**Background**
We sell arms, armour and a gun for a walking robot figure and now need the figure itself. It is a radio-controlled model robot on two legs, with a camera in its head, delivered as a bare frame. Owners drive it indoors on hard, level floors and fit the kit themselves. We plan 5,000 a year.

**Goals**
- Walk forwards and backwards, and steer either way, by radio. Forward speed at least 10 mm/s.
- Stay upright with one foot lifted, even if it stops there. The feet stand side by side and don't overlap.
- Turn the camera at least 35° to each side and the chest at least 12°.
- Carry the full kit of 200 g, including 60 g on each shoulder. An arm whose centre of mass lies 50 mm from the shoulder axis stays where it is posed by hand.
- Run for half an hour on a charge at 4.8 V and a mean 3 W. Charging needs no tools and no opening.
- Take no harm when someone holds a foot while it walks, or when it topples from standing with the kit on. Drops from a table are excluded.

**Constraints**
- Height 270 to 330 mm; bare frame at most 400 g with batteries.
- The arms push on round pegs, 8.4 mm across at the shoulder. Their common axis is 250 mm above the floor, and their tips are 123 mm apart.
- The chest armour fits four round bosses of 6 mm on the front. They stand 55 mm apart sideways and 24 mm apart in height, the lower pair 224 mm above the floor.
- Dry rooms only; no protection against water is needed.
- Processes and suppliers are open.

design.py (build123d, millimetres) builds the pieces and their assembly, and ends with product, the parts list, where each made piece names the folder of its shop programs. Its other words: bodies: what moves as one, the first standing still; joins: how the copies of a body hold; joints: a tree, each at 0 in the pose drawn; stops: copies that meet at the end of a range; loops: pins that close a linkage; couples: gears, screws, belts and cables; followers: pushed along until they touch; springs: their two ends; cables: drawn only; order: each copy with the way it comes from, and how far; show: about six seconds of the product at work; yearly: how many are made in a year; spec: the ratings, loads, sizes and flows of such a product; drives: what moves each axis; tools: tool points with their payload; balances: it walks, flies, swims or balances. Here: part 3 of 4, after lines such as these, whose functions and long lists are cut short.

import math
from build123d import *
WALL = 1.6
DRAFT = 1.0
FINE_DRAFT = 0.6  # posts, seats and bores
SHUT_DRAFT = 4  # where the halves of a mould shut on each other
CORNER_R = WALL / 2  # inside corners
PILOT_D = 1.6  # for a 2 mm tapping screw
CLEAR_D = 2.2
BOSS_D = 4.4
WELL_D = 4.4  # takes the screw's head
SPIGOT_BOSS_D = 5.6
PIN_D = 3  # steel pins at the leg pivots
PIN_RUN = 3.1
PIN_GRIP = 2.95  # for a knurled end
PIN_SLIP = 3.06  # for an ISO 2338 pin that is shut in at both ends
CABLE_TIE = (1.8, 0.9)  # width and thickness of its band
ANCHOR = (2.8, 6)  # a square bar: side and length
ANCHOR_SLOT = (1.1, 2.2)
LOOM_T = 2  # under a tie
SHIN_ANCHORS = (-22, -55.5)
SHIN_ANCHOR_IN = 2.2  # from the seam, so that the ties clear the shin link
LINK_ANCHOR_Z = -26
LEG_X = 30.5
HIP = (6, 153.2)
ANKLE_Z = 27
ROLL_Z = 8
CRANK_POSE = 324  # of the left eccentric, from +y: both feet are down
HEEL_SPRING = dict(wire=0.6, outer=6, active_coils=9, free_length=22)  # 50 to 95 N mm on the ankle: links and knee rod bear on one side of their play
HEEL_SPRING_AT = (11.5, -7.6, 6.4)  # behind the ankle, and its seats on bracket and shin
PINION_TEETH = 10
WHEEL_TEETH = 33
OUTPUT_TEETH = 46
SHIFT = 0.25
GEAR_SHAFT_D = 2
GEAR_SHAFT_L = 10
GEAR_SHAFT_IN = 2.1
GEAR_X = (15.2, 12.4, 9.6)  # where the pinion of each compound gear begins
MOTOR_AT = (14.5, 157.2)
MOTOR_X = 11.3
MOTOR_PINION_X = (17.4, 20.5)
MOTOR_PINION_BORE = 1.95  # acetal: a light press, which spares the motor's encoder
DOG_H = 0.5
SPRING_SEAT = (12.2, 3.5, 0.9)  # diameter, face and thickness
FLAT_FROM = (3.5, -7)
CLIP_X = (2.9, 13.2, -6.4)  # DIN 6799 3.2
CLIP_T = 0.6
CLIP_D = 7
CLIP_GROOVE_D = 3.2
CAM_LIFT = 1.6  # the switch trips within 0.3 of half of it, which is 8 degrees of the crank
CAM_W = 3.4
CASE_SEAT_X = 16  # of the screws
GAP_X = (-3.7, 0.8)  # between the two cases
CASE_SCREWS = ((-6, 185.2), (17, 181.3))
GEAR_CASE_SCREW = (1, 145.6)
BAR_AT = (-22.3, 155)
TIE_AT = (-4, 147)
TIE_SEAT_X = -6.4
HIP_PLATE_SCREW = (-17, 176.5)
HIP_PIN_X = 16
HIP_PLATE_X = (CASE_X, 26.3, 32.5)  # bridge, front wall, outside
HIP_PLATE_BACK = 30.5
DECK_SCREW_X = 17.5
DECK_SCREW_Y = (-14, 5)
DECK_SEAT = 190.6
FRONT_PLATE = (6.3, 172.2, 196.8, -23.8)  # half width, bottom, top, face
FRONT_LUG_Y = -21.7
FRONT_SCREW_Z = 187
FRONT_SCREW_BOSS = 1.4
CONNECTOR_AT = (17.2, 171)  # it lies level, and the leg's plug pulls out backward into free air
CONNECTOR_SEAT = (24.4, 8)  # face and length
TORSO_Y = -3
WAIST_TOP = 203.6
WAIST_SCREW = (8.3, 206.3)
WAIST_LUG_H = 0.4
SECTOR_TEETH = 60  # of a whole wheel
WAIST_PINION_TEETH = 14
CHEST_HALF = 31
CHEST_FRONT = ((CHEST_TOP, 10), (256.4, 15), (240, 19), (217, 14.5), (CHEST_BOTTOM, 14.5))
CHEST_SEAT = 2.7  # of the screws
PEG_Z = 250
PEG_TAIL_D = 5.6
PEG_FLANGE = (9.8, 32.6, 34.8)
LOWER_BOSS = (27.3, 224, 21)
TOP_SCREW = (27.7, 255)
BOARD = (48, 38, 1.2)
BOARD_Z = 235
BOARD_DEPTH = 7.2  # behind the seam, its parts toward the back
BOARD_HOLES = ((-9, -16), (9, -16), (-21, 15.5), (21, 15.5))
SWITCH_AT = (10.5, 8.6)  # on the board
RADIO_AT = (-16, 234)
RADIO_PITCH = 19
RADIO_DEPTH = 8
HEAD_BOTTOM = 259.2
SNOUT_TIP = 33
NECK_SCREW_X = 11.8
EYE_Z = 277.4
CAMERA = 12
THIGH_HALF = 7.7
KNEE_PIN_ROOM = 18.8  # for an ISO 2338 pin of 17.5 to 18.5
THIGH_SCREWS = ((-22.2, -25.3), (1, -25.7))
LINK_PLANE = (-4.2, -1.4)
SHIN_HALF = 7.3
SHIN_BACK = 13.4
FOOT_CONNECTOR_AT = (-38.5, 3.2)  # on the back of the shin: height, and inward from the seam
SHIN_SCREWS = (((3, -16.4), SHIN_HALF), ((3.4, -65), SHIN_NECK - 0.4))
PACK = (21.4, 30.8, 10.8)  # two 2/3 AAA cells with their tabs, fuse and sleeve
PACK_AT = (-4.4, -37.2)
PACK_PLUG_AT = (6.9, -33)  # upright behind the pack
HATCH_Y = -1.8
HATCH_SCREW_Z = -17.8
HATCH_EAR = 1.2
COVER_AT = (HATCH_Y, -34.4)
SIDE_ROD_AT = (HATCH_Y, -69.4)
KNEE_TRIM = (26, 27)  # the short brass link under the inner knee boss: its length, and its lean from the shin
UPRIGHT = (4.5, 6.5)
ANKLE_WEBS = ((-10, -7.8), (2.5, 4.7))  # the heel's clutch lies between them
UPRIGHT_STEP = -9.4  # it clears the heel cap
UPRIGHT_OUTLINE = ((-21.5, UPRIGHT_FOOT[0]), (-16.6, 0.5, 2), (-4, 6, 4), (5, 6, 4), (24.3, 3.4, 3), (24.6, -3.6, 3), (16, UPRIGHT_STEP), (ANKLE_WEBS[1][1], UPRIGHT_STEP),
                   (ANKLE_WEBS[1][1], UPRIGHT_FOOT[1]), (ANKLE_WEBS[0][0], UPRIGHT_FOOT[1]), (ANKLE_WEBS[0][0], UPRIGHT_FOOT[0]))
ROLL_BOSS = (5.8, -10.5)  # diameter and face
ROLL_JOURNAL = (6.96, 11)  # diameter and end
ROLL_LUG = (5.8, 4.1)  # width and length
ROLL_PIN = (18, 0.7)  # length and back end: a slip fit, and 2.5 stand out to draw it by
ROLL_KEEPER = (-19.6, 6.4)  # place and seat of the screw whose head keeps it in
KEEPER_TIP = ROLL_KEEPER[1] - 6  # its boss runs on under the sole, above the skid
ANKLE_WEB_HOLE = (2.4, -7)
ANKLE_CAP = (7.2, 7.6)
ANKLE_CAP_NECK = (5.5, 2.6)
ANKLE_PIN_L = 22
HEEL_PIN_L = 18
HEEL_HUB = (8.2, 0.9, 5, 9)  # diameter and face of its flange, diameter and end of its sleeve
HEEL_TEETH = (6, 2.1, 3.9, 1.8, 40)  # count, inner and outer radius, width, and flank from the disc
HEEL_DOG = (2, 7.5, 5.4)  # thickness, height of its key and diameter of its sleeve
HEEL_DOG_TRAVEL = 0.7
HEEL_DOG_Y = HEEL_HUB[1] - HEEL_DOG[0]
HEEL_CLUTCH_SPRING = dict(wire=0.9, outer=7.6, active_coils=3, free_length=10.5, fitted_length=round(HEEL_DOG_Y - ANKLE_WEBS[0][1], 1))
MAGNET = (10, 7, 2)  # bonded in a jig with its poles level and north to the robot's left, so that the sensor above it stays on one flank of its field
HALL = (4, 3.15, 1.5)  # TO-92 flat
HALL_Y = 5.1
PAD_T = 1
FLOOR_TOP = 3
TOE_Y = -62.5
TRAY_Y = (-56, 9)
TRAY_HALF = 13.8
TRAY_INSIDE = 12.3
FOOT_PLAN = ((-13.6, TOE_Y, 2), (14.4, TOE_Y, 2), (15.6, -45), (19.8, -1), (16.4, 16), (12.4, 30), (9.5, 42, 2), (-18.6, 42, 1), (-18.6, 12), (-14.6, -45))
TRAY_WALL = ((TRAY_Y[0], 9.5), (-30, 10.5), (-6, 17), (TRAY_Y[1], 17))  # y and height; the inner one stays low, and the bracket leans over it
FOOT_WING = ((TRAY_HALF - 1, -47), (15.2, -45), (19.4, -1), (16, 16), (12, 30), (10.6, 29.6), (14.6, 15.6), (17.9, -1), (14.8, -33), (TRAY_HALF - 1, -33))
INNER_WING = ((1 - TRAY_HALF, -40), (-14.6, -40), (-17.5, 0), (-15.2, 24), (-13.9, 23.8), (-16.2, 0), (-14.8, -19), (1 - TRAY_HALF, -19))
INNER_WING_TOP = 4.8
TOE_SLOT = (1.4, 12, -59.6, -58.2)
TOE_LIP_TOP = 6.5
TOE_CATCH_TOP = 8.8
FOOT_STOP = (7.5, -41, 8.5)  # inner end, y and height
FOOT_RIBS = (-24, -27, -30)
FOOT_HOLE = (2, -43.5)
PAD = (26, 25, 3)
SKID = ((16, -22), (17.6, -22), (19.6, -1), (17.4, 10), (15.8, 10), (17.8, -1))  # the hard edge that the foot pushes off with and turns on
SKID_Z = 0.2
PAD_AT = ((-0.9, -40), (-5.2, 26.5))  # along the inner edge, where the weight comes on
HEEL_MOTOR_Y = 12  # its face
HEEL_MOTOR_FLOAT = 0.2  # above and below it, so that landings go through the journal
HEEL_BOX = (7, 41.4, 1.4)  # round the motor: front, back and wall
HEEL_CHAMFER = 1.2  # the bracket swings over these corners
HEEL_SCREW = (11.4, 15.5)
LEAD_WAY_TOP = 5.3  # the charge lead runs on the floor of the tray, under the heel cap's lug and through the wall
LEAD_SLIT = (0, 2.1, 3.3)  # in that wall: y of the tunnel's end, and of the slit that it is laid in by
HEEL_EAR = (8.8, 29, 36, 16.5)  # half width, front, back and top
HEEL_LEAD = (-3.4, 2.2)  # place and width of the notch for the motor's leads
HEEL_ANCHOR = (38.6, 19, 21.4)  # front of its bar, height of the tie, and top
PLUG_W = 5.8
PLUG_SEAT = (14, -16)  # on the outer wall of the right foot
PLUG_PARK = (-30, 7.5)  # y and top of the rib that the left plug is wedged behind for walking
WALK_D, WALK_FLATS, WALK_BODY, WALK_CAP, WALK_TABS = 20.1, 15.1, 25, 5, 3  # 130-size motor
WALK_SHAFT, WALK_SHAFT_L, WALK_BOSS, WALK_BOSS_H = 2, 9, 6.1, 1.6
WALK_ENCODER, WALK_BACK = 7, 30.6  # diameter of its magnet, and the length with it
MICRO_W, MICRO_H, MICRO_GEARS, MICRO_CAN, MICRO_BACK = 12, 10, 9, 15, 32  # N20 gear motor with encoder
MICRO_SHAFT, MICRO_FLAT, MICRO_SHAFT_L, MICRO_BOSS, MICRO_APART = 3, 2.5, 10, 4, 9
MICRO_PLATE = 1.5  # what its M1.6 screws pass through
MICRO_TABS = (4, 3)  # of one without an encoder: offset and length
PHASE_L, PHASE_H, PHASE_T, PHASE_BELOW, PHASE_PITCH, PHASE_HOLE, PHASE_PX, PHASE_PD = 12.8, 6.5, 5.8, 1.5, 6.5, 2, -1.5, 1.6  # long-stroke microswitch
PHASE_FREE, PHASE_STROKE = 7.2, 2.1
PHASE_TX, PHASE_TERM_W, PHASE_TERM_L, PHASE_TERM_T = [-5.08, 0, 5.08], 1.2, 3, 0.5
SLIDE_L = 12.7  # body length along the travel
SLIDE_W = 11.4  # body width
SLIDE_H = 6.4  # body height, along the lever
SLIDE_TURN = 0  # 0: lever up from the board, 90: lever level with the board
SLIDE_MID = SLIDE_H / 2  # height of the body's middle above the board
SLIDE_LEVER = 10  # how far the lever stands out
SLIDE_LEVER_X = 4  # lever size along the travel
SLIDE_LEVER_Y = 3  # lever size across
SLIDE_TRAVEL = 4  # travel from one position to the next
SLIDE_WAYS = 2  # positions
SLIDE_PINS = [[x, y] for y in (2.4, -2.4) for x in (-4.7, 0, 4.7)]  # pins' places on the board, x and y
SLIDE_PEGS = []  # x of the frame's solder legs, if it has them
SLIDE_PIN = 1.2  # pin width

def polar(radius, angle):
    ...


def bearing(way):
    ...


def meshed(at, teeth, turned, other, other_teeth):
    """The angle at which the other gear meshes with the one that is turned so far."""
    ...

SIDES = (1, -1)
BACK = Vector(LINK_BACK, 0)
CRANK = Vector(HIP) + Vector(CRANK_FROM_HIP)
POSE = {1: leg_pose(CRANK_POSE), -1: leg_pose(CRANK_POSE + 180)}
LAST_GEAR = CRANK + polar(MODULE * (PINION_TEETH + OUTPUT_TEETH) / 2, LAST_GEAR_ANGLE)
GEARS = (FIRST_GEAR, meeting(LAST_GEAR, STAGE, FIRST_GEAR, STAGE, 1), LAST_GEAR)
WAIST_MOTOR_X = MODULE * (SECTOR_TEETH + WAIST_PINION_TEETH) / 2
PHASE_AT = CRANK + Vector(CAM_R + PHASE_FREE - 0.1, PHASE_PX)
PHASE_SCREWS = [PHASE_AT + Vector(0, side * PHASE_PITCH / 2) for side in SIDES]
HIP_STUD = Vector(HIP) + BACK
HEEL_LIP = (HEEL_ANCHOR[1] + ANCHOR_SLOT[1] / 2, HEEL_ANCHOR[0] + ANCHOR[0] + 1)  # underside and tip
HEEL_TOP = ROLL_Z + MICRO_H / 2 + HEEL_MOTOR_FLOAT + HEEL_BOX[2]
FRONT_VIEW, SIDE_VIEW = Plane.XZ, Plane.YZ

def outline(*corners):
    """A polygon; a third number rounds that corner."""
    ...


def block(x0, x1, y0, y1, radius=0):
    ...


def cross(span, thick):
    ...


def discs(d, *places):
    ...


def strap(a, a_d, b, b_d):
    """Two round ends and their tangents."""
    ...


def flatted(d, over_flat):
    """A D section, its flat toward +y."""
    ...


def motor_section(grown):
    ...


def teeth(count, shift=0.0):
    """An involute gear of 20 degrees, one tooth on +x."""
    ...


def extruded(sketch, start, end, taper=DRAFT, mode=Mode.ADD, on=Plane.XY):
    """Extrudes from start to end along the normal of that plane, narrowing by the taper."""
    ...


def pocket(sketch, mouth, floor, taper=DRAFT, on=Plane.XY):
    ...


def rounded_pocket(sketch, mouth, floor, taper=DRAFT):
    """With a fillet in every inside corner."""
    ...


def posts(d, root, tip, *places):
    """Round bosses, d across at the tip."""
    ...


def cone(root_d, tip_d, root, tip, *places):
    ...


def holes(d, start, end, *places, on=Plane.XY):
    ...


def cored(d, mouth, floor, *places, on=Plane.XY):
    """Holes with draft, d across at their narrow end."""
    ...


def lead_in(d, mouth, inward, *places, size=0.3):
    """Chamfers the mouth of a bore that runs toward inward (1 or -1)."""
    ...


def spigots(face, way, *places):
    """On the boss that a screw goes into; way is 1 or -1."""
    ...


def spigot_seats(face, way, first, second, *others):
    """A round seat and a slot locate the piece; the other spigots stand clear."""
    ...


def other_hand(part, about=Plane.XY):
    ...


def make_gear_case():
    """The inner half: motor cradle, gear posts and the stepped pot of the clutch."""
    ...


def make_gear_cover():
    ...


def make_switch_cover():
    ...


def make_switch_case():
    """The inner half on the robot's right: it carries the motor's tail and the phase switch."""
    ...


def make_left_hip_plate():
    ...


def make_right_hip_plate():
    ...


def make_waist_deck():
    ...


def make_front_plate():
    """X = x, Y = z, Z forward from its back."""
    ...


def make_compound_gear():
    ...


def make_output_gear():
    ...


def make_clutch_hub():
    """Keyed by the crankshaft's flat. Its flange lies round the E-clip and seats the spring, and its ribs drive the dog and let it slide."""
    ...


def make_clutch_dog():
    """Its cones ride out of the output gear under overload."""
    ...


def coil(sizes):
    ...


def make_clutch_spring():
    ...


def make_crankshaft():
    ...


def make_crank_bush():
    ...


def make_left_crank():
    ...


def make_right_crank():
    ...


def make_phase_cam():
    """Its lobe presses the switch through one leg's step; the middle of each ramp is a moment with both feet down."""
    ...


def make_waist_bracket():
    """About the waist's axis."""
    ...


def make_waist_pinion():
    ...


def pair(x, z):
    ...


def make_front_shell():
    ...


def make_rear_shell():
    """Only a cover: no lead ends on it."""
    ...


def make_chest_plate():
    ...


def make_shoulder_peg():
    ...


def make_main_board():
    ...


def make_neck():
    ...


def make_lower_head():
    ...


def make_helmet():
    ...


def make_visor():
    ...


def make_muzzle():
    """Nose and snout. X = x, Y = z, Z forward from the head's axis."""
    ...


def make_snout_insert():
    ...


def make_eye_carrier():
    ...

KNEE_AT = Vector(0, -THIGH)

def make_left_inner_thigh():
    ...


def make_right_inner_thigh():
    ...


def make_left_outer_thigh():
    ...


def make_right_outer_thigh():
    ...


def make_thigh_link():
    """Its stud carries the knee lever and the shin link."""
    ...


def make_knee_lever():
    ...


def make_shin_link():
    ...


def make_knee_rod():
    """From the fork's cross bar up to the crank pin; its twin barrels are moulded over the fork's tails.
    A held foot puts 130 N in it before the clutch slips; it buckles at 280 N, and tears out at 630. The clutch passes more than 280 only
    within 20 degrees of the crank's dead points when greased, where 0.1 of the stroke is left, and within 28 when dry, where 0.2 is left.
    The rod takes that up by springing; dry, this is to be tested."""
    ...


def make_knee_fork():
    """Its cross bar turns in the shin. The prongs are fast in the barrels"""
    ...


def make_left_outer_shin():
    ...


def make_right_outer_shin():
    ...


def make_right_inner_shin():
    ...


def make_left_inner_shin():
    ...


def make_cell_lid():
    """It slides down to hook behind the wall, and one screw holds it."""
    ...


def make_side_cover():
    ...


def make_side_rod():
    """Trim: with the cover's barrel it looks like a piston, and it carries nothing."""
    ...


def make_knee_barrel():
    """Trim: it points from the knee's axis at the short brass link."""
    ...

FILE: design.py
# ---------------------------------------------------------------- ankles and feet (upright)

def make_ankle_bracket():
    """About the ankle's pitch axis. It rolls in the foot on a pin and a journal, and takes the heel motor's torque from the dog between its plates."""
    (inner, outer), (front_web, back_web), roll, (spring_y, seat, _) = UPRIGHT, ANKLE_WEBS, ROLL_Z - ANKLE_Z, HEEL_SPRING_AT
    lean, axis, (journal_d, journal_end), bore = 28 * math.tan(math.radians(FINE_DRAFT)), (0, roll), ROLL_JOURNAL, HEEL_HUB[2] + 0.1
    with BuildPart() as cheeks:
        for web in ANKLE_WEBS:
            extruded(block(-inner - 0.5, inner + 0.5, *web), roll, roll - inner, FINE_DRAFT)
        extruded(discs(2 * inner - 0.2, axis), -20, 20, 0, Mode.INTERSECT, FRONT_VIEW)
    with BuildPart() as bracket:
        for side in SIDES:
            section = ((inner - lean, roll), (inner - lean, roll - 2), (outer + 0.2, roll - 2), (outer + 0.2, roll), (outer + 0.2 - lean, roll + 28), (inner, roll + 28))
            extruded(outline(*[(side * x, z) for x, z in section]), -30, 30, 0, on=FRONT_VIEW)
        extruded(outline(*UPRIGHT_OUTLINE), -10, 10, 0, Mode.INTERSECT, SIDE_VIEW)
        for web, top in zip(ANKLE_WEBS, (-2.5, UPRIGHT_STEP)):
            extruded(block(-inner - 0.5, inner + 0.5, *web), roll, top, FINE_DRAFT)
        add(cheeks.part)
        extruded(discs(ROLL_BOSS[0], axis), -ROLL_BOSS[1], -front_web[0] - 1, 0, on=FRONT_VIEW)
        extruded(discs(journal_d, axis), 1 - back_web[1], -journal_end, 0, on=FRONT_VIEW)
        extruded(block(-inner - 0.5, inner + 0.5, spring_y - 3.8, spring_y + 3.8), UPRIGHT_STEP, seat, 0)  # seats the heel spring
        extruded(Pos(0, spring_y) * cross(4.4, 1.2), seat, seat + 2.4, 5)
        holes(PIN_RUN, -ROLL_BOSS[1], -front_web[1], axis, on=FRONT_VIEW)
        pocket(discs(PIN_RUN + 0.5, axis), -ROLL_BOSS[1], -ROLL_BOSS[1] - 0.4, 45, FRONT_VIEW)  # lead-in
        cored(bore, -journal_end, -back_web[0], axis, on=FRONT_VIEW)
        holes(ANKLE_WEB_HOLE[0], -front_web[1] - 1, 1 - front_web[0], (0, ANKLE_WEB_HOLE[1]), on=FRONT_VIEW)  # for the foot cover's screw
        holes(PIN_GRIP, -10, 10, (0, 0), BACK, on=SIDE_VIEW)
    return bracket.part


def heel_teeth(grown, mode):
    """Radial ridges on the hub's face, or their grooves in the dog."""
    count, inner, outer, wide, flank = HEEL_TEETH
    face, root, rise = -HEEL_HUB[1], wide / 2 + grown, DOG_H + grown
    tip = root - rise / math.tan(math.radians(flank))
    for k in range(count):
        way = polar(1, k * 360 / count)
        extruded(outline((-root, face), (root, face), (tip, face + rise), (-tip, face + rise)), inner - 20 * grown, outer + 20 * grown, 0, mode, Plane((0, 0, 0), x_dir=Vector(0, 0, 1).cross(way), z_dir=way))


def make_heel_hub():
    """On the heel motor's flat, Z forward along the roll axis. It runs in the bracket's journal, and the web behind it takes the spring's thrust."""
    (flange_d, face, sleeve_d, end), web = HEEL_HUB, ANKLE_WEBS[1][0]
    with BuildPart() as hub:
        extruded(discs(flange_d), -web, -face, 0)
        extruded(discs(sleeve_d), -web, -end, FINE_DRAFT)
        heel_teeth(0, Mode.ADD)
        pocket(flatted(MICRO_SHAFT - 0.04, MICRO_FLAT - 0.04), -end, MICRO_SHAFT_L - HEEL_MOTOR_Y + 0.2, 0)
        lead_in(MICRO_SHAFT - 0.04, -end, 1, size=0.2)
    return hub.part


def make_heel_dog():
    """It slides on the roll pin, keyed by the bracket's plates, and rides out of the hub's teeth when the foot is knocked."""
    (flange_d, face, *_), (_, key, sleeve_d), end = HEEL_HUB, HEEL_DOG, ANKLE_WEBS[0][1] + HEEL_DOG_TRAVEL
    with BuildPart() as dog:
        extruded(discs(flange_d) + outline((-flange_d / 2, 0), (flange_d / 2, 0), (flange_d / 2 + 0.1, key, 0.6), (-flange_d / 2 - 0.1, key, 0.6)), -face, -HEEL_DOG_Y, 0)
        posts(sleeve_d, -HEEL_DOG_Y, -end)
        heel_teeth(0.03, Mode.SUBTRACT)
        holes(PIN_RUN, -face, -end)
        lead_in(PIN_RUN, -end, -1, size=0.2)
    return dog.part

def make_heel_clutch_spring():
    return coil(HEEL_CLUTCH_SPRING)


def heel_spring(side):
    """Both ankles have the same spring; each is drawn at the length that its shin's angle gives it."""
    (y, lower, upper), angle = HEEL_SPRING_AT, math.radians(POSE[side]["shin"])
    top = (upper + y * math.sin(angle) - HEEL_SPRING["outer"] / 2 * abs(math.sin(angle))) / math.cos(angle)
    return dict(HEEL_SPRING, fitted_length=round(top - lower, 2))


def make_left_heel_spring():
    return coil(heel_spring(1))


def make_right_heel_spring():
    return coil(heel_spring(-1))


def make_ankle_cap():
    (d, long), (neck_d, neck) = ANKLE_CAP, ANKLE_CAP_NECK
    with BuildPart() as cap:
        extruded(discs(d), neck, long, 2)
        fillet(cap.edges().group_by(Axis.Z)[-1], 0.8)
        extruded(discs(neck_d), neck, 0)
        pocket(discs(d - 3.4), long, long - 3)
        holes(PIN_RUN, 0, long)  # a punch reaches the pin through it
    return cap.part


def heel_box(bottom, top, way):
    """One half of the box round the heel motor, parted at the roll axis, with its half of the journal's bearing. Only its sides touch the motor; way is 1 or -1."""
    (front, back, wall), half = HEEL_BOX, MICRO_W / 2 + 0.03
    extruded(block(-half - wall, half + wall, front, back, 0.8), bottom, top, FINE_DRAFT)
    pocket(block(-half, half, HEEL_MOTOR_Y - 0.1, back - wall), ROLL_Z + way * (MICRO_H / 2 + HEEL_MOTOR_FLOAT), ROLL_Z, -FINE_DRAFT)
    holes(ROLL_JOURNAL[0] + 0.1, -front + 0.2, -HEEL_MOTOR_Y, (0, ROLL_Z), on=FRONT_VIEW)
    cored(1.8, ROLL_Z + way * 7.5, ROLL_Z + way * WALL, *pair(5.2, (front + HEEL_MOTOR_Y) / 2))  # against sinks beside the bearing


def heel_fillets():
    """Where the sides of the motor's box meet the floor."""
    (front, back, wall), high = HEEL_BOX, 2 * CORNER_R
    half = MICRO_W / 2 + 0.03 + wall
    corners = ((half + high, FLOOR_TOP - 0.5), (half + high, FLOOR_TOP), (half, FLOOR_TOP, CORNER_R), (half - high * math.tan(math.radians(FINE_DRAFT)), FLOOR_TOP + high))
    extruded(outline(*corners, *[(-x, *more) for x, *more in corners[::-1]]), -front - 1, 1 - back, 0, on=FRONT_VIEW)


def through_wall(lead, y0, y1):
    return block(lead * (TRAY_INSIDE - CORNER_R - 0.1), lead * (TRAY_HALF + 0.2), y0, y1)


def lead_tunnel(lead):
    """Under the tray's wall, and open to the sole."""
    with BuildPart() as tunnel:
        extruded(through_wall(lead, LEAD_SLIT[0], LEAD_SLIT[1] + 0.1), LEAD_WAY_TOP, PAD_T, -SHUT_DRAFT)
    return tunnel.part


def foot_body(lead):
    """lead: the wall that the charge lead leaves by, 1 for the outer and -1 for the inner."""
    (front, back), plan, inside, low = TRAY_Y, outline(*FOOT_PLAN), TRAY_INSIDE, TRAY_WALL[0][1]
    tray, (stop_x, stop_y, stop_top), (lug_w, lug_l), lug_back = block(-TRAY_HALF, TRAY_HALF, front, back + 5), FOOT_STOP, ROLL_LUG, ROLL_BOSS[1] - 0.2
    (tunnel, *slit), keeper = LEAD_SLIT, (0, ROLL_KEEPER[0])
    with BuildPart() as walls:
        extruded(tray, FLOOR_TOP - 0.5, 20)
        rounded_pocket(block(-inside - 0.3, inside + 0.3, front + WALL - 0.3, back + 9), 20, FLOOR_TOP)
        extruded(outline((front - 1, 0), (front - 1, low), *TRAY_WALL[1:], (back + 3, FLOOR_TOP), (back + 3, 0)), -20, 20, 0, Mode.INTERSECT, SIDE_VIEW)
        pocket(block(-20, 0, front - 1, back + 5), low, 20, 0)
        pocket(through_wall(lead, *slit), FLOOR_TOP, 20, -2)
    with BuildPart() as lug:
        extruded(block(-lug_w / 2, lug_w / 2, lug_back - lug_l, lug_back), FLOOR_TOP, ROLL_Z + lug_w / 2, FINE_DRAFT)
        extruded(discs(lug_w + 0.1, (0, ROLL_Z)) + block(-lug_w, lug_w, 0, ROLL_Z), 0, 30, 0, Mode.INTERSECT, FRONT_VIEW)
    with BuildPart() as foot:
        extruded(plan, PAD_T, FLOOR_TOP)
        extruded(outline(*SKID), PAD_T, SKID_Z)
        add(walls.part)
        extruded(outline(*FOOT_WING), FLOOR_TOP, low)
        extruded(outline(*INNER_WING), FLOOR_TOP, INNER_WING_TOP)
        extruded(block(-TRAY_HALF + 0.5, TRAY_HALF + 0.2, TOE_Y + 0.1, front + 0.5, 1.5), FLOOR_TOP, TOE_LIP_TOP, 3)
        for side in SIDES:
            pocket(block(side * TOE_SLOT[0], side * TOE_SLOT[1], *TOE_SLOT[2:]), TOE_LIP_TOP, FLOOR_TOP)
            extruded(block(side * stop_x, side * (TRAY_HALF - 0.8), stop_y, stop_y + 1.4), FLOOR_TOP, stop_top)  # stops for the foot cover
            extruded(block(side * stop_x, side * (stop_x + 1.4), stop_y - 6, stop_y + 1), FLOOR_TOP, FLOOR_TOP + 3, 0)
        extruded(block(-1.3, 1.3, TOE_Y + 0.6, front + 0.8), TOE_LIP_TOP - 0.5, TOE_CATCH_TOP)
        for y in FOOT_RIBS:
            extruded(block(-3.5, 3.5, y - 0.6, y + 0.6), FLOOR_TOP, FLOOR_TOP + 0.6, 0)
        holes(FOOT_HOLE[0], PAD_T, FLOOR_TOP, (0, FOOT_HOLE[1]))
        add(lug.part)
        heel_fillets()
        heel_box(FLOOR_TOP, ROLL_Z, -1)
        pocket(block(-3, 3, ANKLE_WEBS[1][1] - 0.6, HEEL_BOX[0]), FLOOR_TOP, FLOOR_TOP - 0.5, 0)  # clears the magnet
        posts(BOSS_D, FLOOR_TOP, ROLL_KEEPER[1], keeper)
        posts(BOSS_D, FLOOR_TOP, LEAD_WAY_TOP, *pair(*HEEL_SCREW))
        spigots(LEAD_WAY_TOP, 1, *pair(*HEEL_SCREW))
        cored(PILOT_D, ROLL_Z, PAD_T, *pair(*HEEL_SCREW))
        cone(BOSS_D + 1, BOSS_D - 0.4, PAD_T, KEEPER_TIP, keeper)
        cored(PILOT_D, ROLL_Z, KEEPER_TIP, keeper)
        holes(PIN_SLIP, -HEEL_BOX[1] - 1, lug_l - lug_back + 0.1, (0, ROLL_Z), on=FRONT_VIEW)
        add(lead_tunnel(lead), mode=Mode.SUBTRACT)
        extruded(block(lead * 6.6, lead * 7.6, tunnel, HEEL_BOX[0] + 1), FLOOR_TOP, LEAD_WAY_TOP - 0.7, 0)  # fences the lead off from the bracket
        if lead > 0:
            x, y = PLUG_SEAT
            extruded(Pos(x, y) * block(-PLUG_W / 2 - 1.3, PLUG_W / 2 + 1.3, 1.6, 3.2), FLOOR_TOP, TRAY_WALL[2][1] + 0.5, FINE_DRAFT)  # a fork that grips the plug
            pocket(Pos(x, y) * block(0.02 - PLUG_W / 2, PLUG_W / 2 - 0.02, 1.5, 3.3), plug_seat_z() + 0.3, 20, 0)
        else:
            extruded(Pos(PLUG_W - inside - 0.1, PLUG_PARK[0]) * block(0, 1.2, -2, 2), FLOOR_TOP, PLUG_PARK[1], FINE_DRAFT)
    return foot.part


def plug_seat_z():
    (y0, z0), (y1, z1) = TRAY_WALL[1:3]
    return z0 + (PLUG_SEAT[1] - y0) * (z1 - z0) / (y1 - y0)


def make_left_foot():
    return foot_body(-1)


def make_right_foot():
    return other_hand(foot_body(1), Plane.YZ)


def heel_bar(bottom, top):
    """The anchor on the heel cap, from behind: its sides lean, as the mould's halves shut beside it."""
    corners = [(ANCHOR[0] / 2 - (z - HEEL_ANCHOR[1] + CABLE_TIE[0] / 2) * math.tan(math.radians(SHUT_DRAFT)), z) for z in (bottom, top)]
    return outline(*corners, *[(-x, z) for x, z in corners[::-1]])


def make_heel_cap():
    """It shuts the journal and the motor in, and carries the angle sensor and the loom's last anchor; only its two ears show behind the ankle."""
    (ear, ear_front, ear_back, ear_top), (lead_x, lead_w), (front, back, wall), (bar_y, _, bar_top) = HEEL_EAR, HEEL_LEAD, HEEL_BOX, HEEL_ANCHOR
    gears_back, ceiling, half, bar, (screw_x, screw_y) = HEEL_MOTOR_Y + MICRO_GEARS + 0.1, HEEL_TOP - wall, MICRO_W / 2 + wall, ANCHOR[0], HEEL_SCREW
    with BuildPart() as cap:
        heel_box(ROLL_Z, HEEL_TOP, 1)
        extruded(block(-HALL[0] / 2 - 1.1, HALL[0] / 2 + 1.1, HALL_Y, front + 1), ceiling + 0.3, HEEL_TOP, 0)  # over the magnet
        for side in SIDES:
            pocket(Pos(side * half, HEEL_TOP) * outline((-side * HEEL_CHAMFER, 0), (side * 0.2, 0), (side * 0.2, -HEEL_CHAMFER - 0.2)), 1 - front, -back - 1, 0, FRONT_VIEW)
            extruded(block(side * (ear - 1.8), side * ear, ear_front, ear_back, 0.6), ROLL_Z, ear_top)
            lug = discs(SPIGOT_BOSS_D, (side * screw_x, screw_y)) + block(side * (half + 0.2), side * screw_x, screw_y - SPIGOT_BOSS_D / 2, screw_y + SPIGOT_BOSS_D / 2)
            extruded(lug, ROLL_Z, LEAD_WAY_TOP, 0)
            extruded(block(side * (half - 0.5), side * (screw_x - WELL_D / 2), screw_y - SPIGOT_BOSS_D / 2, screw_y + SPIGOT_BOSS_D / 2), ROLL_Z, ROLL_Z + 1.8, 0)
            extruded(block(side * 4.8, side * 6.2, gears_back, gears_back + 1.2), ceiling, ceiling - 1, 0)  # behind the gearbox
            extruded(block(side * (HALL[0] / 2 + 0.1), side * (HALL[0] / 2 + 1.1), HALL_Y, ear_front), HEEL_TOP, HEEL_TOP + 1.2, 0)  # the sensor and its wires lie between these
        extruded(heel_bar(HEEL_TOP - 0.5, bar_top), -bar_y, -bar_y - bar, 0, on=FRONT_VIEW)
        extruded(heel_bar(HEEL_LIP[0], bar_top), -bar_y, -HEEL_LIP[1], 0, on=FRONT_VIEW)  # keeps the tie on
        holes(CLEAR_D, LEAD_WAY_TOP, ROLL_Z, *pair(*HEEL_SCREW))
        spigot_seats(LEAD_WAY_TOP, 1, *pair(*HEEL_SCREW))
        pocket(block(lead_x - lead_w / 2, lead_x + lead_w / 2, bar_y - LOOM_T, back + 1), ROLL_Z, HEEL_TOP, -DRAFT)
    return cap.part


def make_sole_pad():
    with BuildPart() as pad:
        extruded(block(-PAD[0] / 2, PAD[0] / 2, -PAD[1] / 2, PAD[1] / 2, PAD[2]), 0, PAD_T, 0)
    return pad.part


# ---------------------------------------------------------------- bought parts

def pan_screw(d, length, head_d, head_h, point, flange=0.0):
    """Cross-recessed pan head; the shank points to -z."""
    with BuildPart() as screw:
        extruded(discs(head_d), 0, head_h, 0)
        fillet(screw.edges().group_by(Axis.Z)[-1], head_h / 2.2)
        if flange:
            extruded(discs(flange), 0, 0.5, 0)
        extruded(discs(d), 0, point - length, 0)
        extruded(discs(d), point - length, -length, 25)
        pocket(cross(0.6 * head_d, 0.5), head_h, head_h / 2, 0)
    return screw.part


def make_tapping_screw(length):
    return pan_screw(2, length, 3.8, 1.66, 1.6)


def make_flange_screw(d, length, flange):
    return pan_screw(d, length, 1.9 * d, 0.85 * d, 0.8 * d, flange)


def make_switch_screw():
    return pan_screw(1.6, 10, 3, 1.33, 1.28)


def make_motor_screw():
    return pan_screw(1.6, 3, 3.2, 1.3, 0.2)


def make_dowel(d, length):
    with BuildPart() as pin:
        extruded(discs(d), 0, length, 0)
        chamfer(pin.edges().filter_by(GeomType.CIRCLE), d / 10)
    return pin.part


def make_knurled_pin(length, knurl):
    """Straight knurl at z = 0, drawn as driven: its crests are 3.25 across before they bite."""
    with BuildPart() as pin:
        add(make_dowel(PIN_D, length))
        pocket(discs(0.3, *[polar(PIN_D / 2, angle) for angle in range(15, 360, 30)]), 0, knurl, 0)
    return pin.part


def make_motor_pinion():
    length = MOTOR_PINION_X[1] - MOTOR_PINION_X[0]
    with BuildPart() as pinion:
        extruded(teeth(PINION_TEETH, SHIFT), 0, length, 0)
        holes(MOTOR_PINION_BORE, 0, length)
        lead_in(MOTOR_PINION_BORE, 0, 1, size=0.2)
    return pinion.part


def make_e_clip():
    with BuildPart() as clip:
        extruded(discs(CLIP_D) - discs(CLIP_GROOVE_D) - outline((0, -1.35), (4, -1.7), (4, 1.7), (0, 1.35)), 0, CLIP_T, 0)
    return clip.part


def make_o_ring():
    with BuildPart() as ring:
        Torus(PEG_TAIL_D / 2 + 1, 1)
    return ring.part


def make_walk_motor():
    with BuildPart() as motor:
        extruded(motor_section(0), 0, WALK_CAP - WALK_BODY, 0)
        fillet(motor.edges().group_by(Axis.Z)[-1], 0.9)
        extruded(motor_section(-0.5), WALK_CAP - WALK_BODY, -WALK_BODY, 0)
        extruded(discs(WALK_BOSS), WALK_BOSS_H, -WALK_BODY - WALK_TABS / 2, 0)
        for side in SIDES:
            extruded(Pos(side * WALK_D / 3, 0) * block(-0.2, 0.2, -1, 1), -WALK_BODY, -WALK_BODY - WALK_TABS, 0)
            extruded(strap((0, 0), WALK_ENCODER, (side * WALK_D / 3, 0), 1.6), 1 - WALK_BODY - WALK_TABS, -WALK_BODY - WALK_TABS, 0)  # the encoder's board
        extruded(discs(WALK_SHAFT), -WALK_BODY, -WALK_BACK, 0)
        extruded(discs(WALK_ENCODER), 2 - WALK_BACK, -WALK_BACK, 0)
        holes(WALK_SHAFT + 0.04, WALK_BOSS_H, -WALK_BOSS_H - 1)
    return motor.part


def make_walk_shaft():
    with BuildPart() as shaft:
        extruded(discs(WALK_SHAFT), -WALK_BOSS_H - 0.9, WALK_SHAFT_L, 0)
        chamfer(shaft.edges().group_by(Axis.Z)[-1], 0.2)
    return shaft.part


def make_micro_motor(encoder=True):
    end, face = -MICRO_GEARS - MICRO_CAN, block(-MICRO_W / 2, MICRO_W / 2, -MICRO_H / 2, MICRO_H / 2)
    with BuildPart() as motor:
        extruded(face, 0, -1.5, 0)
        extruded(face, 1 - MICRO_GEARS, -MICRO_GEARS, 0)
        extruded(discs(2, *[(side * (MICRO_W / 2 - 1.1), side * (1.1 - MICRO_H / 2)) for side in SIDES]), -1, -MICRO_GEARS, 0)
        extruded(discs(5.8, (-1.8, -1.8)), -MICRO_GEARS, 4 - MICRO_GEARS, 0)
        extruded(discs(MICRO_BOSS), 0, 0.8, 0)
        extruded(discs(MICRO_W) & face, -MICRO_GEARS, end, 0)
        if encoder:
            extruded(discs(5), end, end - 2, 0)
            extruded(face, end - 2, end - 3, 0)  # its board
            extruded(discs(1), end, -MICRO_BACK, 0)
            extruded(discs(7.6), 3 - MICRO_BACK, -MICRO_BACK, 0)
        else:
            extruded(discs(5), end, end - 1, 0)
            for side in SIDES:
                extruded(Pos(side * MICRO_TABS[0], 0) * block(-0.2, 0.2, -0.9, 0.9), end, end - MICRO_TABS[1], 0)
        holes(MICRO_SHAFT + 0.06, 1, -2)
        holes(1.6, 0, -2, *pair(MICRO_APART / 2, 0))
    return motor.part


def make_micro_shaft():
    with BuildPart() as shaft:
        extruded(discs(MICRO_SHAFT), -4.5, 1, 0)
        extruded(flatted(MICRO_SHAFT, MICRO_FLAT), 1, MICRO_SHAFT_L, 0)
        extruded(discs(7.4), -4.5, -1.7, 0)  # its last gear
    return shaft.part


def make_phase_case():
    top = PHASE_H - PHASE_BELOW
    with BuildPart() as case:
        with Locations((0, top - PHASE_H / 2, PHASE_T / 2)):
            Box(PHASE_L, PHASE_H, PHASE_T)
        chamfer(case.edges().filter_by(Axis.Z), 0.4)
        with Locations((-PHASE_PITCH / 2, 0, PHASE_T / 2), (PHASE_PITCH / 2, 0, PHASE_T / 2)):
            Cylinder(PHASE_HOLE / 2, PHASE_T, mode=Mode.SUBTRACT)
        with Locations(Location((PHASE_PX, top - 1.5, PHASE_T / 2), (90, 0, 0))):
            Cylinder(PHASE_PD / 2 + 0.05, 3.6, mode=Mode.SUBTRACT)  # the plunger's guide
        with BuildSketch(Plane.XY.offset(PHASE_T - 1.2)):
            with Locations((0, top - PHASE_H / 2)):
                Rectangle(PHASE_L, PHASE_H)
                Rectangle(PHASE_L - 0.4, PHASE_H - 0.4, mode=Mode.SUBTRACT)
        extrude(amount=0.15, mode=Mode.SUBTRACT)  # joint of case and cover
    return case.part


def make_phase_plunger():
    foot = PHASE_H - PHASE_BELOW - 1.2
    with BuildPart() as plunger:
        with Locations(Location((PHASE_PX, (PHASE_FREE + foot) / 2, PHASE_T / 2), (90, 0, 0))):
            Cylinder(PHASE_PD / 2, PHASE_FREE - foot)
        fillet(plunger.edges().group_by(Axis.Y)[-1], PHASE_PD / 2.2)
    return plunger.part


def make_phase_terminals():
    with BuildPart() as tabs:
        with Locations(*[(x, -PHASE_BELOW - PHASE_TERM_L / 2, PHASE_T / 2) for x in PHASE_TX]):
            Box(PHASE_TERM_T, PHASE_TERM_L, PHASE_TERM_W)
    return tabs.part


def make_slide_body():
    run = SLIDE_TRAVEL * (SLIDE_WAYS - 1)
    with BuildPart() as body:
        with Locations(Location((0, 0, SLIDE_MID), (SLIDE_TURN, 0, 0))):
            Box(SLIDE_L - 0.4, SLIDE_W - 0.4, SLIDE_H)  # base
            with Locations((0, 0, 0.4)):
                Box(SLIDE_L, SLIDE_W, SLIDE_H - 0.8)  # steel frame folded round it
            with Locations((0, 0, SLIDE_H / 2)):
                Box(SLIDE_LEVER_X + run + 0.2, SLIDE_LEVER_Y + 0.2, 2, mode=Mode.SUBTRACT)
        with Locations(*[(x, y, -1.2) for x, y in SLIDE_PINS]):
            Box(SLIDE_PIN, 0.4, 4)
        for x in SLIDE_PEGS:
            with Locations((x, 0, -1)):
                Box(0.3, 1.1, 4)
    return body.part


def make_slide_lever():
    with BuildPart() as lever:  # drawn at the -x end of its travel
        with Locations(Location((-SLIDE_TRAVEL * (SLIDE_WAYS - 1) / 2, 0, SLIDE_MID), (SLIDE_TURN, 0, 0))):
            with Locations((0, 0, SLIDE_H / 2 - 0.95)):
                Box(SLIDE_LEVER_X, SLIDE_LEVER_Y, SLIDE_LEVER + 0.95, align=(Align.CENTER, Align.CENTER, Align.MIN))
    return lever.part


def make_radio_module():
    with BuildPart() as module:
        extruded(block(-8, 8, -12, 12, 1), 0, 1.2, 0)
        extruded(block(-6.5, 6.5, -6.8, 6.8, 0.5), 1.2, 4.2, 0)
        holes(CLEAR_D, 0, 1.2, *[(0, side * RADIO_PITCH / 2) for side in SIDES])
    return module.part


def make_camera():
    """It looks along +z."""
    with BuildPart() as camera:
        extruded(block(-CAMERA / 2, CAMERA / 2, -CAMERA / 2, CAMERA / 2, 0.8), -3.5, 5.5, 0)
        extruded(discs(8), 5.5, 12.6, 0)
        pocket(discs(6), 12.6, 11.8, 40)
    return camera.part


def make_battery_pack():
    wide, long, d = PACK
    with BuildPart() as pack:
        extruded(discs(d, *pair((wide - d) / 2, 0)) + block((d - wide) / 2, (wide - d) / 2, 0.6 - d / 2, d / 2 - 0.6), -long / 2, long / 2, 0, on=FRONT_VIEW)
    return pack.part


def make_connector_pair():
    """Plug and socket, drawn mated as one piece"""
    with BuildPart() as connector:
        extruded(block(-3.5, 3.5, -6, 0.5), 0, 3.9, 0)
        extruded(block(-3, 3, 0.5, 6), 0, 3.4, 0)
        extruded(block(-1, 1, -2, 4), 3, 4.5, 0)  # latch
    return connector.part


def make_foot_connector():
    """Plug and socket, drawn mated as one piece"""
    with BuildPart() as connector:
        extruded(block(-4, 4, -2, 5.5), 0, 4, 0)
        extruded(block(-3.7, 3.7, -5.5, -2), 0.4, 3.6, 0)
    return connector.part


def make_cable_tie():
    """Drawn tight and cut off, about the middle of the bar; the loom lies on its +x side."""
    (wide, thick), half = CABLE_TIE, ANCHOR[0] / 2
    with BuildPart() as tie:
        extruded(block(-half - thick, half + LOOM_T + thick, -half - thick, half + thick, thick), -wide / 2, wide / 2, 0)
        extruded(Pos(half + LOOM_T, 0) * block(0.4, 3, -1.6, 1.6, 0.4), -1.5, 1.5, 0)  # head
        pocket(block(-half, half + LOOM_T, -half, half), -wide, wide, 0)
    return tie.part


def make_ring_magnet():
    with BuildPart() as magnet:
        extruded(discs(MAGNET[0]) - discs(MAGNET[1]), 0, MAGNET[2], 0)
    return magnet.part


def make_hall_sensor():
    """It lies on its face, with its legs toward +y."""
    wide, long, thick = HALL
    with BuildPart() as sensor:
        extruded(block(-wide / 2, wide / 2, 0, long), 0, thick, 0)
        for k in (-1, 0, 1):
            extruded(Pos(k * 1.27, long) * block(-0.2, 0.2, 0, 3.5), 0.5, 0.9, 0)
    return sensor.part


def make_foot_plug():
    """Its lead leaves at +y."""
    with BuildPart() as plug:
        extruded(block(-PLUG_W / 2, PLUG_W / 2, -7, 7), 0, 4.6, 0)
        extruded(block(-1.2, 1.2, -9, 3), 4.6, 5.8, 0)  # latch
        extruded(block(-3.6, 3.6, 0, 1.4), 0, 4.6, 0)
        holes(1.6, 7, 2, *pair(1.25, 2.3), on=FRONT_VIEW)
    return plug.part


# ---------------------------------------------------------------- placing

def across(x, at=(0, 0), angle=0, facing=1):
    """Z along x (or against it), turned about x."""
    return SIDE_VIEW.location * Pos(Vector(at).X, Vector(at).Y, x) * Rot(0, 0, angle) * Rot(0, 90 - 90 * facing, 0)


def fore(depth, at=(0, 0), facing=1):
    """Z forward (or backward), from the chest's seam."""
    return Pos(0, TORSO_Y, 0) * FRONT_VIEW.location * Pos(*at, depth) * Rot(0, 90 - 90 * facing, 0)


def upright(x, y, z, angle=0, facing=1):
    return Pos(x, TORSO_Y + y, z) * Rot(0, 0, angle) * Rot(90 - 90 * facing, 0, 0)


def thigh_at(side):
    return across(side * LEG_X, HIP, POSE[side]["thigh"])


def shin_at(side):
    return across(side * LEG_X, POSE[side]["knee"], POSE[side]["shin"])


def foot_at(side):
    return Pos(side * LEG_X, POSE[side]["ankle"].X, POSE[side]["ankle"].Y - ANKLE_Z)


def facing_out(side, at, out):
    """On a leg piece: Z toward that side."""
    return Pos(Vector(at).X, Vector(at).Y, side * out) * Rot(0, 90 - 90 * side, 0)


def world(x, at):
    return [x, Vector(at).X, Vector(at).Y]


def roll_at(side, y=0):
    """On the roll axis, Z forward."""
    return foot_at(side) * Pos(0, y, ROLL_Z) * Rot(90, 0, 0)


def thigh_link_at(side):
    return across(side * LEG_X, HIP_STUD, POSE[side]["thigh"])


def ties_at(side):
    """From the heel up to the hip: X toward the loom, and Z up along it."""
    half, gap, turn = ANCHOR[0] / 2, ANCHOR_SLOT[0], Rot(-90, 0, 0)
    return [foot_at(side) * Pos(0, HEEL_ANCHOR[0] + half, HEEL_ANCHOR[1]) * Rot(0, 0, -90),
            *[shin_at(side) * Pos(SHIN_BACK + gap + half, z, -side * (SHIN_ANCHOR_IN + half)) * turn for z in SHIN_ANCHORS[::-1]],
            thigh_link_at(side) * Pos(gap / 2 + half, LINK_ANCHOR_Z, side * sum(LINK_PLANE) / 2) * turn,
            across(side * (HIP_PLATE_X[2] - half), (HIP_PLATE_BACK + gap + half, HIP[1])) * turn]


def foot_connector_at(side):
    return shin_at(side) * Plane((SHIN_BACK, FOOT_CONNECTOR_AT[0], -side * FOOT_CONNECTOR_AT[1]), x_dir=(0, 0, -1), z_dir=(1, 0, 0)).location


def heel_spring_at(side):
    return foot_at(side) * Pos(0, HEEL_SPRING_AT[0], ANKLE_Z + HEEL_SPRING_AT[1])


def knee_trim_at(side, down):
    return shin_at(side) * Rot(0, 0, -KNEE_TRIM[1]) * facing_out(-side, (0, -down), 0)


def plug_at(side):
    (y0, z0), (y1, z1) = TRAY_WALL[1:3]
    if side > 0:
        return foot_at(side) * Pos(-20.6, -39, 0) * Rot(0, 0, 12)
    return foot_at(side) * Pos(-PLUG_SEAT[0], PLUG_SEAT[1], plug_seat_z()) * Rot(bearing(Vector(y1 - y0, z1 - z0)), 0, 0)


GEAR_ANGLES = [meshed(CRANK, OUTPUT_TEETH, CRANK_POSE, LAST_GEAR, PINION_TEETH)]
for wheel, pinion in zip(GEARS[::-1], (*GEARS[1::-1], Vector(MOTOR_AT))):
    GEAR_ANGLES.insert(0, meshed(wheel, WHEEL_TEETH, GEAR_ANGLES[0], pinion, PINION_TEETH))
WAIST_PINION_ANGLE = meshed(Vector(0, 0), SECTOR_TEETH, 0, Vector(WAIST_MOTOR_X, 0), WAIST_PINION_TEETH)
PLUNGER_IN = CAM_LIFT / 2 + 0.22  # its round nose stands on a ramp
PHASE_PLACE = Plane(world(GAP_X[0] - WALL, PHASE_AT), x_dir=(0, 0, -1), z_dir=(-1, 0, 0)).location
BOARD_PLACE = fore(-BOARD_DEPTH, (0, BOARD_Z), -1)
SWITCH_PLACE = BOARD_PLACE * Pos(*SWITCH_AT, BOARD[2])
EYE_MOTOR_Z = HEAD_BOTTOM - MICRO_PLATE
PEG_RING_X = (CHEST_HALF + PEG_FLANGE[1]) / 2


if __name__ == "__main__":
    screw_6, screw_8, screw_12 = (make_tapping_screw(length) for length in (6, 8, 12))
    motor_screw, link_screw, e_clip = make_motor_screw(), make_flange_screw(2, 6, 6.2), make_e_clip()
    gear_shaft, compound_gear, crank_bush = make_dowel(GEAR_SHAFT_D, GEAR_SHAFT_L), make_compound_gear(), make_crank_bush()
    micro_motor, micro_shaft, connector_pair = make_micro_motor(), make_micro_shaft(), make_connector_pair()
    shoulder_peg, o_ring = make_shoulder_peg(), make_o_ring()
    knee_pin, hip_pin, switch_screw = make_dowel(PIN_D, 18), make_dowel(PIN_D, 20), make_switch_screw()
    ankle_pin, heel_pin, roll_pin = make_knurled_pin(ANKLE_PIN_L, 6.5), make_knurled_pin(HEEL_PIN_L, 4.5), make_dowel(PIN_D, ROLL_PIN[0])
    thigh_link, knee_lever, shin_link, knee_rod, knee_fork = make_thigh_link(), make_knee_lever(), make_shin_link(), make_knee_rod(), make_knee_fork()
    cell_lid, side_cover, side_rod, knee_barrel = make_cell_lid(), make_side_cover(), make_side_rod(), make_knee_barrel()
    battery_pack, ankle_bracket, ankle_cap, heel_cap = make_battery_pack(), make_ankle_bracket(), make_ankle_cap(), make_heel_cap()
    heel_motor, heel_hub, heel_dog, heel_clutch_spring = make_micro_motor(encoder=False), make_heel_hub(), make_heel_dog(), make_heel_clutch_spring()
    ring_magnet, hall_sensor, cable_tie, foot_connector = make_ring_magnet(), make_hall_sensor(), make_cable_tie(), make_foot_connector()
    sole_pad, foot_plug = make_sole_pad(), make_foot_plug()

    assembly = Compound(children=[
        across(0) * make_gear_case(),  # Gear case-1
        across(0) * make_gear_cover(),  # Gear cover-1
        across(0) * make_switch_case(),  # Switch case-1
        across(0) * make_switch_cover(),  # Switch cover-1
        *[across(CASE_SEAT_X, at) * screw_6 for at in (*CASE_SCREWS, GEAR_CASE_SCREW)],  # Case screw
        *[across(-CASE_SEAT_X, at, 0, -1) * screw_6 for at in (*CASE_SCREWS, BAR_AT)],  # Case screw
        across(TIE_SEAT_X, TIE_AT, 0, -1) * screw_6,  # Tie screw-1
        across(MOTOR_X, MOTOR_AT) * make_walk_motor(),  # Walking motor-1
        across(MOTOR_X, MOTOR_AT) * make_walk_shaft(),  # Walking motor shaft-1
        across(MOTOR_PINION_X[0], MOTOR_AT, GEAR_ANGLES[0]) * make_motor_pinion(),  # Motor pinion-1
        *[across(x - GEAR_SHAFT_IN, at) * gear_shaft for x, at in zip(GEAR_X, GEARS)],  # Gear shaft
        *[across(x, at, angle) * compound_gear for x, at, angle in zip(GEAR_X, GEARS, GEAR_ANGLES[1:])],  # Compound gear
        across(0, CRANK, CRANK_POSE) * make_crankshaft(),  # Crankshaft-1
        across(0, CRANK, CRANK_POSE) * make_output_gear(),  # Output gear-1
        across(0, CRANK, CRANK_POSE) * make_clutch_dog(),  # Clutch dog-1
        across(SPRING_SEAT[1], CRANK) * make_clutch_spring(),  # Clutch spring-1
        across(0, CRANK, CRANK_POSE) * make_clutch_hub(),  # Clutch hub-1
        *[across(x, CRANK, 90) * e_clip for x in CLIP_X],  # E-clip
        *[across(x, CRANK, 0, side) * crank_bush for side, x in zip(SIDES, GAP_X[::-1])],  # Crank bush
        across(FLAT_FROM[1] - CAM_W, CRANK, CRANK_POSE) * make_phase_cam(),  # Phase cam-1
        PHASE_PLACE * make_phase_case(),  # Phase switch-1
        PHASE_PLACE * make_phase_terminals(),  # Phase terminals-1
        PHASE_PLACE * Pos(0, -PLUNGER_IN, 0) * make_phase_plunger(),  # Phase plunger-1
        *[across(GAP_X[0] - WALL - PHASE_T, at, 0, -1) * switch_screw for at in PHASE_SCREWS],  # Switch screw
        across(0, CRANK, POSE[1]["crank"]) * make_left_crank(),  # Left crank-1
        across(0, CRANK, POSE[-1]["crank"]) * make_right_crank(),  # Right crank-1
        *[across(s * HIP_PIN_X, HIP, 0, s) * hip_pin for s in SIDES],  # Hip pin
        across(0) * make_left_hip_plate(),  # Left hip plate-1
        across(0) * make_right_hip_plate(),  # Right hip plate-1

        *[across(s * (HIP_PLATE_X[0] + WALL), HIP_PLATE_SCREW, 0, s) * screw_6 for s in SIDES],  # Hip plate screw
        *[across(s * HIP_PLATE_X[2], HIP_STUD, 0, s) * screw_8 for s in SIDES],  # Hip stud screw
        *[across(s * CONNECTOR_SEAT[0], CONNECTOR_AT, 90, s) * connector_pair for s in SIDES],  # Leg connector
        Pos(0, 0, 0) * make_waist_deck(),  # Waist deck-1
        *[Pos(s * DECK_SCREW_X, y, DECK_SEAT) * screw_6 for s in SIDES for y in DECK_SCREW_Y],  # Deck screw
        fore(TORSO_Y - FRONT_LUG_Y) * make_front_plate(),  # Front plate-1
        fore(TORSO_Y - FRONT_PLATE[3] + FRONT_SCREW_BOSS, (0, FRONT_SCREW_Z)) * screw_8,  # Front plate screw-1

        upright(0, 0, 0) * make_waist_bracket(),  # Waist bracket-1
        upright(0, 0, WAIST_TOP + 0.2) * make_flange_screw(2.6, 8, 9.4),  # Waist pivot screw-1
        upright(WAIST_MOTOR_X, 0, WAIST_TOP, 90, -1) * micro_motor,  # Waist motor-1
        upright(WAIST_MOTOR_X, 0, WAIST_TOP, WAIST_PINION_ANGLE + 180, -1) * micro_shaft,  # Waist motor shaft-1
        upright(WAIST_MOTOR_X, 0, WAIST_TOP - MICRO_SHAFT_L + 0.1, WAIST_PINION_ANGLE) * make_waist_pinion(),  # Waist pinion-1
        *[upright(WAIST_MOTOR_X, s * MICRO_APART / 2, WAIST_TOP - MICRO_PLATE, 0, -1) * motor_screw for s in SIDES],  # Motor screw
        fore(0) * make_front_shell(),  # Front shell-1
        fore(0) * make_rear_shell(),  # Rear shell-1
        fore(0) * make_chest_plate(),  # Chest plate-1
        *[fore(s * (CHEST_FRONT[-1][1] + WAIST_LUG_H), at, s) * screw_8 for s in SIDES for at in pair(*WAIST_SCREW)],  # Waist screw
        *[fore(CHEST_SEAT, at) * screw_6 for boss in (LOWER_BOSS, TOP_SCREW) for at in pair(*boss[:2])],  # Chest screw
        *[across(0, (TORSO_Y, PEG_Z), 0, s) * shoulder_peg for s in SIDES],  # Shoulder peg
        *[across(s * PEG_RING_X, (TORSO_Y, PEG_Z)) * o_ring for s in SIDES],  # Friction ring
        BOARD_PLACE * make_main_board(),  # Main board-1
        *[BOARD_PLACE * Pos(*at, BOARD[2]) * screw_6 for at in BOARD_HOLES],  # Board screw
        SWITCH_PLACE * make_slide_body(),  # Power switch-1
        SWITCH_PLACE * make_slide_lever(),  # Power lever-1
        fore(RADIO_DEPTH - 1.2, RADIO_AT) * make_radio_module(),  # Radio module-1
        *[fore(RADIO_DEPTH - 1.2, (RADIO_AT[0], RADIO_AT[1] + s * RADIO_PITCH / 2), -1) * screw_6 for s in SIDES],  # Radio screw

        upright(0, 0, 0) * make_neck(),  # Neck-1
        upright(0, 0, EYE_MOTOR_Z) * micro_motor,  # Eye motor-1
        upright(0, 0, EYE_MOTOR_Z) * micro_shaft,  # Eye motor shaft-1
        *[upright(s * MICRO_APART / 2, 0, HEAD_BOTTOM) * motor_screw for s in SIDES],  # Motor screw
        upright(0, 0, 0) * make_lower_head(),  # Lower head-1
        *[upright(s * NECK_SCREW_X, 0, EYE_MOTOR_Z, 0, -1) * screw_8 for s in SIDES],  # Neck screw
        upright(0, 0, 0) * make_eye_carrier(),  # Eye carrier-1
        fore(0, (0, EYE_Z)) * make_camera(),  # Camera-1
        upright(0, 0, 0) * make_visor(),  # Visor-1
        upright(0, 0, 0) * make_helmet(),  # Helmet-1
        fore(0) * make_muzzle(),  # Muzzle-1
        fore(SNOUT_TIP - 2) * make_snout_insert(),  # Snout insert-1

        thigh_at(1) * make_left_inner_thigh(),  # Left inner thigh-1
        thigh_at(1) * make_left_outer_thigh(),  # Left outer thigh-1
        thigh_at(-1) * make_right_inner_thigh(),  # Right inner thigh-1
        thigh_at(-1) * make_right_outer_thigh(),  # Right outer thigh-1
        *[thigh_at(s) * facing_out(s, at, THIGH_HALF) * screw_12 for s in SIDES for at in THIGH_SCREWS],  # Thigh screw
        *[thigh_at(s) * facing_out(s, KNEE_AT, -KNEE_PIN_ROOM / 2) * knee_pin for s in SIDES],  # Knee pin
        *[across(s * LEG_X, HIP_STUD, POSE[s]["thigh"], s) * thigh_link for s in SIDES],  # Thigh link
        *[across(s * LEG_X, POSE[s]["knee"]) * knee_lever for s in SIDES],  # Knee lever
        *[across(s * LEG_X, POSE[s]["knee"] + BACK, POSE[s]["shin"], s) * shin_link for s in SIDES],  # Shin link
        *[across(s * (LEG_X - LINK_PLANE[0] + 0.2), POSE[s]["knee"] + BACK, 0, s) * link_screw for s in SIDES],  # Link screw
        *[across(s * LEG_X, POSE[s]["lug"], POSE[s]["rod"], s) * knee_rod for s in SIDES],  # Knee rod
        *[across(s * LEG_X, POSE[s]["lug"], POSE[s]["rod"]) * knee_fork for s in SIDES],  # Knee fork
        shin_at(1) * make_left_inner_shin(),  # Left inner shin-1
        shin_at(1) * make_left_outer_shin(),  # Left outer shin-1
        shin_at(-1) * make_right_inner_shin(),  # Right inner shin-1
        shin_at(-1) * make_right_outer_shin(),  # Right outer shin-1
        *[shin_at(s) * facing_out(s, *SHIN_SCREWS[0]) * screw_12 for s in SIDES],  # Upper shin screw
        *[shin_at(s) * facing_out(s, *SHIN_SCREWS[1]) * screw_8 for s in SIDES],  # Lower shin screw
        *[shin_at(s) * Pos(*PACK_AT) * battery_pack for s in SIDES],  # Battery pack
        *[shin_at(s) * Plane(PACK_PLUG_AT, x_dir=(0, 0, -1), z_dir=(1, 0, 0)).location * connector_pair for s in SIDES],  # Pack connector
        *[foot_connector_at(s) * foot_connector for s in SIDES],  # Foot connector
        *[at * cable_tie for s in SIDES for at in ties_at(s)],  # Cable tie
        *[shin_at(s) * facing_out(s, (HATCH_Y, 0), 0) * cell_lid for s in SIDES],  # Cell lid
        *[shin_at(s) * facing_out(s, (HATCH_Y, HATCH_SCREW_Z), SHIN_HALF + HATCH_EAR) * screw_6 for s in SIDES],  # Lid screw
        *[shin_at(s) * facing_out(s * hand, COVER_AT, 0) * side_cover for s in SIDES for hand in SIDES],  # Side cover
        *[shin_at(s) * facing_out(s * hand, SIDE_ROD_AT, 0) * side_rod for s in SIDES for hand in SIDES],  # Side rod
        *[knee_trim_at(s, KNEE_TRIM[0]) * side_rod for s in SIDES],  # Side rod
        *[knee_trim_at(s, 0) * knee_barrel for s in SIDES],  # Knee barrel

        *[foot_at(s) * Pos(0, 0, ANKLE_Z) * ankle_bracket for s in SIDES],  # Ankle bracket
        *[across(s * (LEG_X + ANKLE_PIN_L / 2), POSE[s]["ankle"], 0, -s) * ankle_pin for s in SIDES],  # Ankle pin
        *[across(s * (LEG_X + hand * (UPRIGHT[1] + 0.05)), POSE[s]["ankle"], 0, s * hand) * ankle_cap for s in SIDES for hand in SIDES],  # Ankle cap
        *[across(s * (LEG_X + HEEL_PIN_L / 2), POSE[s]["ankle"] + BACK, 0, -s) * heel_pin for s in SIDES],  # Heel pin
        heel_spring_at(1) * make_left_heel_spring(),  # Left heel spring-1
        heel_spring_at(-1) * make_right_heel_spring(),  # Right heel spring-1
        *[roll_at(s, ROLL_PIN[1]) * roll_pin for s in SIDES],  # Roll pin
        *[foot_at(s) * Pos(0, *ROLL_KEEPER) * screw_6 for s in SIDES],  # Keeper screw
        *[roll_at(s, HEEL_DOG_Y) * heel_clutch_spring for s in SIDES],  # Heel clutch spring
        *[roll_at(s) * heel_dog for s in SIDES],  # Heel dog
        *[roll_at(s) * heel_hub for s in SIDES],  # Heel hub
        *[roll_at(s, ANKLE_WEBS[1][1] + MAGNET[2]) * ring_magnet for s in SIDES],  # Heel magnet
        *[roll_at(s, HEEL_MOTOR_Y) * heel_motor for s in SIDES],  # Heel motor
        *[roll_at(s, HEEL_MOTOR_Y) * micro_shaft for s in SIDES],  # Heel motor shaft
        *[foot_at(s) * heel_cap for s in SIDES],  # Heel cap
        *[foot_at(s) * Pos(0, HALL_Y, HEEL_TOP) * hall_sensor for s in SIDES],  # Heel sensor
        *[foot_at(s) * Pos(*at, ROLL_Z) * screw_6 for s in SIDES for at in pair(*HEEL_SCREW)],  # Heel screw
        foot_at(1) * make_left_foot(),  # Left foot-1
        foot_at(-1) * make_right_foot(),  # Right foot-1
        *[foot_at(s) * Pos(s * x, y) * sole_pad for s in SIDES for x, y in PAD_AT],  # Sole pad
        *[plug_at(s) * foot_plug for s in SIDES],  # Foot plug
    ])


# ---------------------------------------------------------------- the product

OLIVE, GREEN, GREY, BLACK, WHITE = "#36321f plastic", "#3f9a35 plastic", "#414952 plastic", "#151517 plastic", "white plastic"
ACETAL = "acetal (POM)"
X, Y, Z = [1, 0, 0], [0, 1, 0], [0, 0, 1]
FRONT, DOWN = [0, -1, 0], [0, 0, -1]
LEGS = ((1, "left", 1), (-1, "right", 2))  # side, name, number of its copies
WALK_MOTOR = "small brushed DC motor 130, 6 V, 12500 rpm, encoder"
MICRO_MOTOR = "micro metal gear motor N20, 6 V, 100 rpm, encoder"
HEEL_MOTOR = "micro metal gear motor N20, 6 V, 60 rpm"
MICROSWITCH = "subminiature microswitch 12.8 x 6.5 x 5.8, 1 A 125 V, long-stroke plunger: free 7.2, trips at 6.4, goes to 5.1"
SLIDE_SWITCH = "slide switch DPDT, 3 A, 12.7 x 11.4, 4 mm travel, lever 10"
# Seconds, degrees of the crank, and the roll of the foot that pushes off and swings and of the one that stands
# The crank stands, braked, while the weight changes over.
STEP = ((0.4, 0, 38, -8.5), (0.15, 0, 32, -10.5), (0.32, 90, 25, -11.5), (0.32, 90, 32, -10.5), (0.15, 0, 38, -8.5), (0.4, 0, 0, 0))
PIVOT = ((0.15, 0, 5, 5), (0.64, 180, 5, 5), (0.15, 0, 0, 0))  # both feet stay down on their skids, and the robot turns 23 degrees


def made(material, finish, *names, **more):
    return {name: {"folder": name.lower().replace(" ", "_"), "material": material, "finish": finish, **more} for name in names}


def bought(what, *names, **more):
    return {name: {"bought": what, **more} for name in names}


def thread(male, d, pitch, start, end):
    return {"male": male, "d": d, "pitch": pitch, "from": start, "to": end}


def copies(name, *numbers):
    return [f"{name}-{n}" for n in numbers]
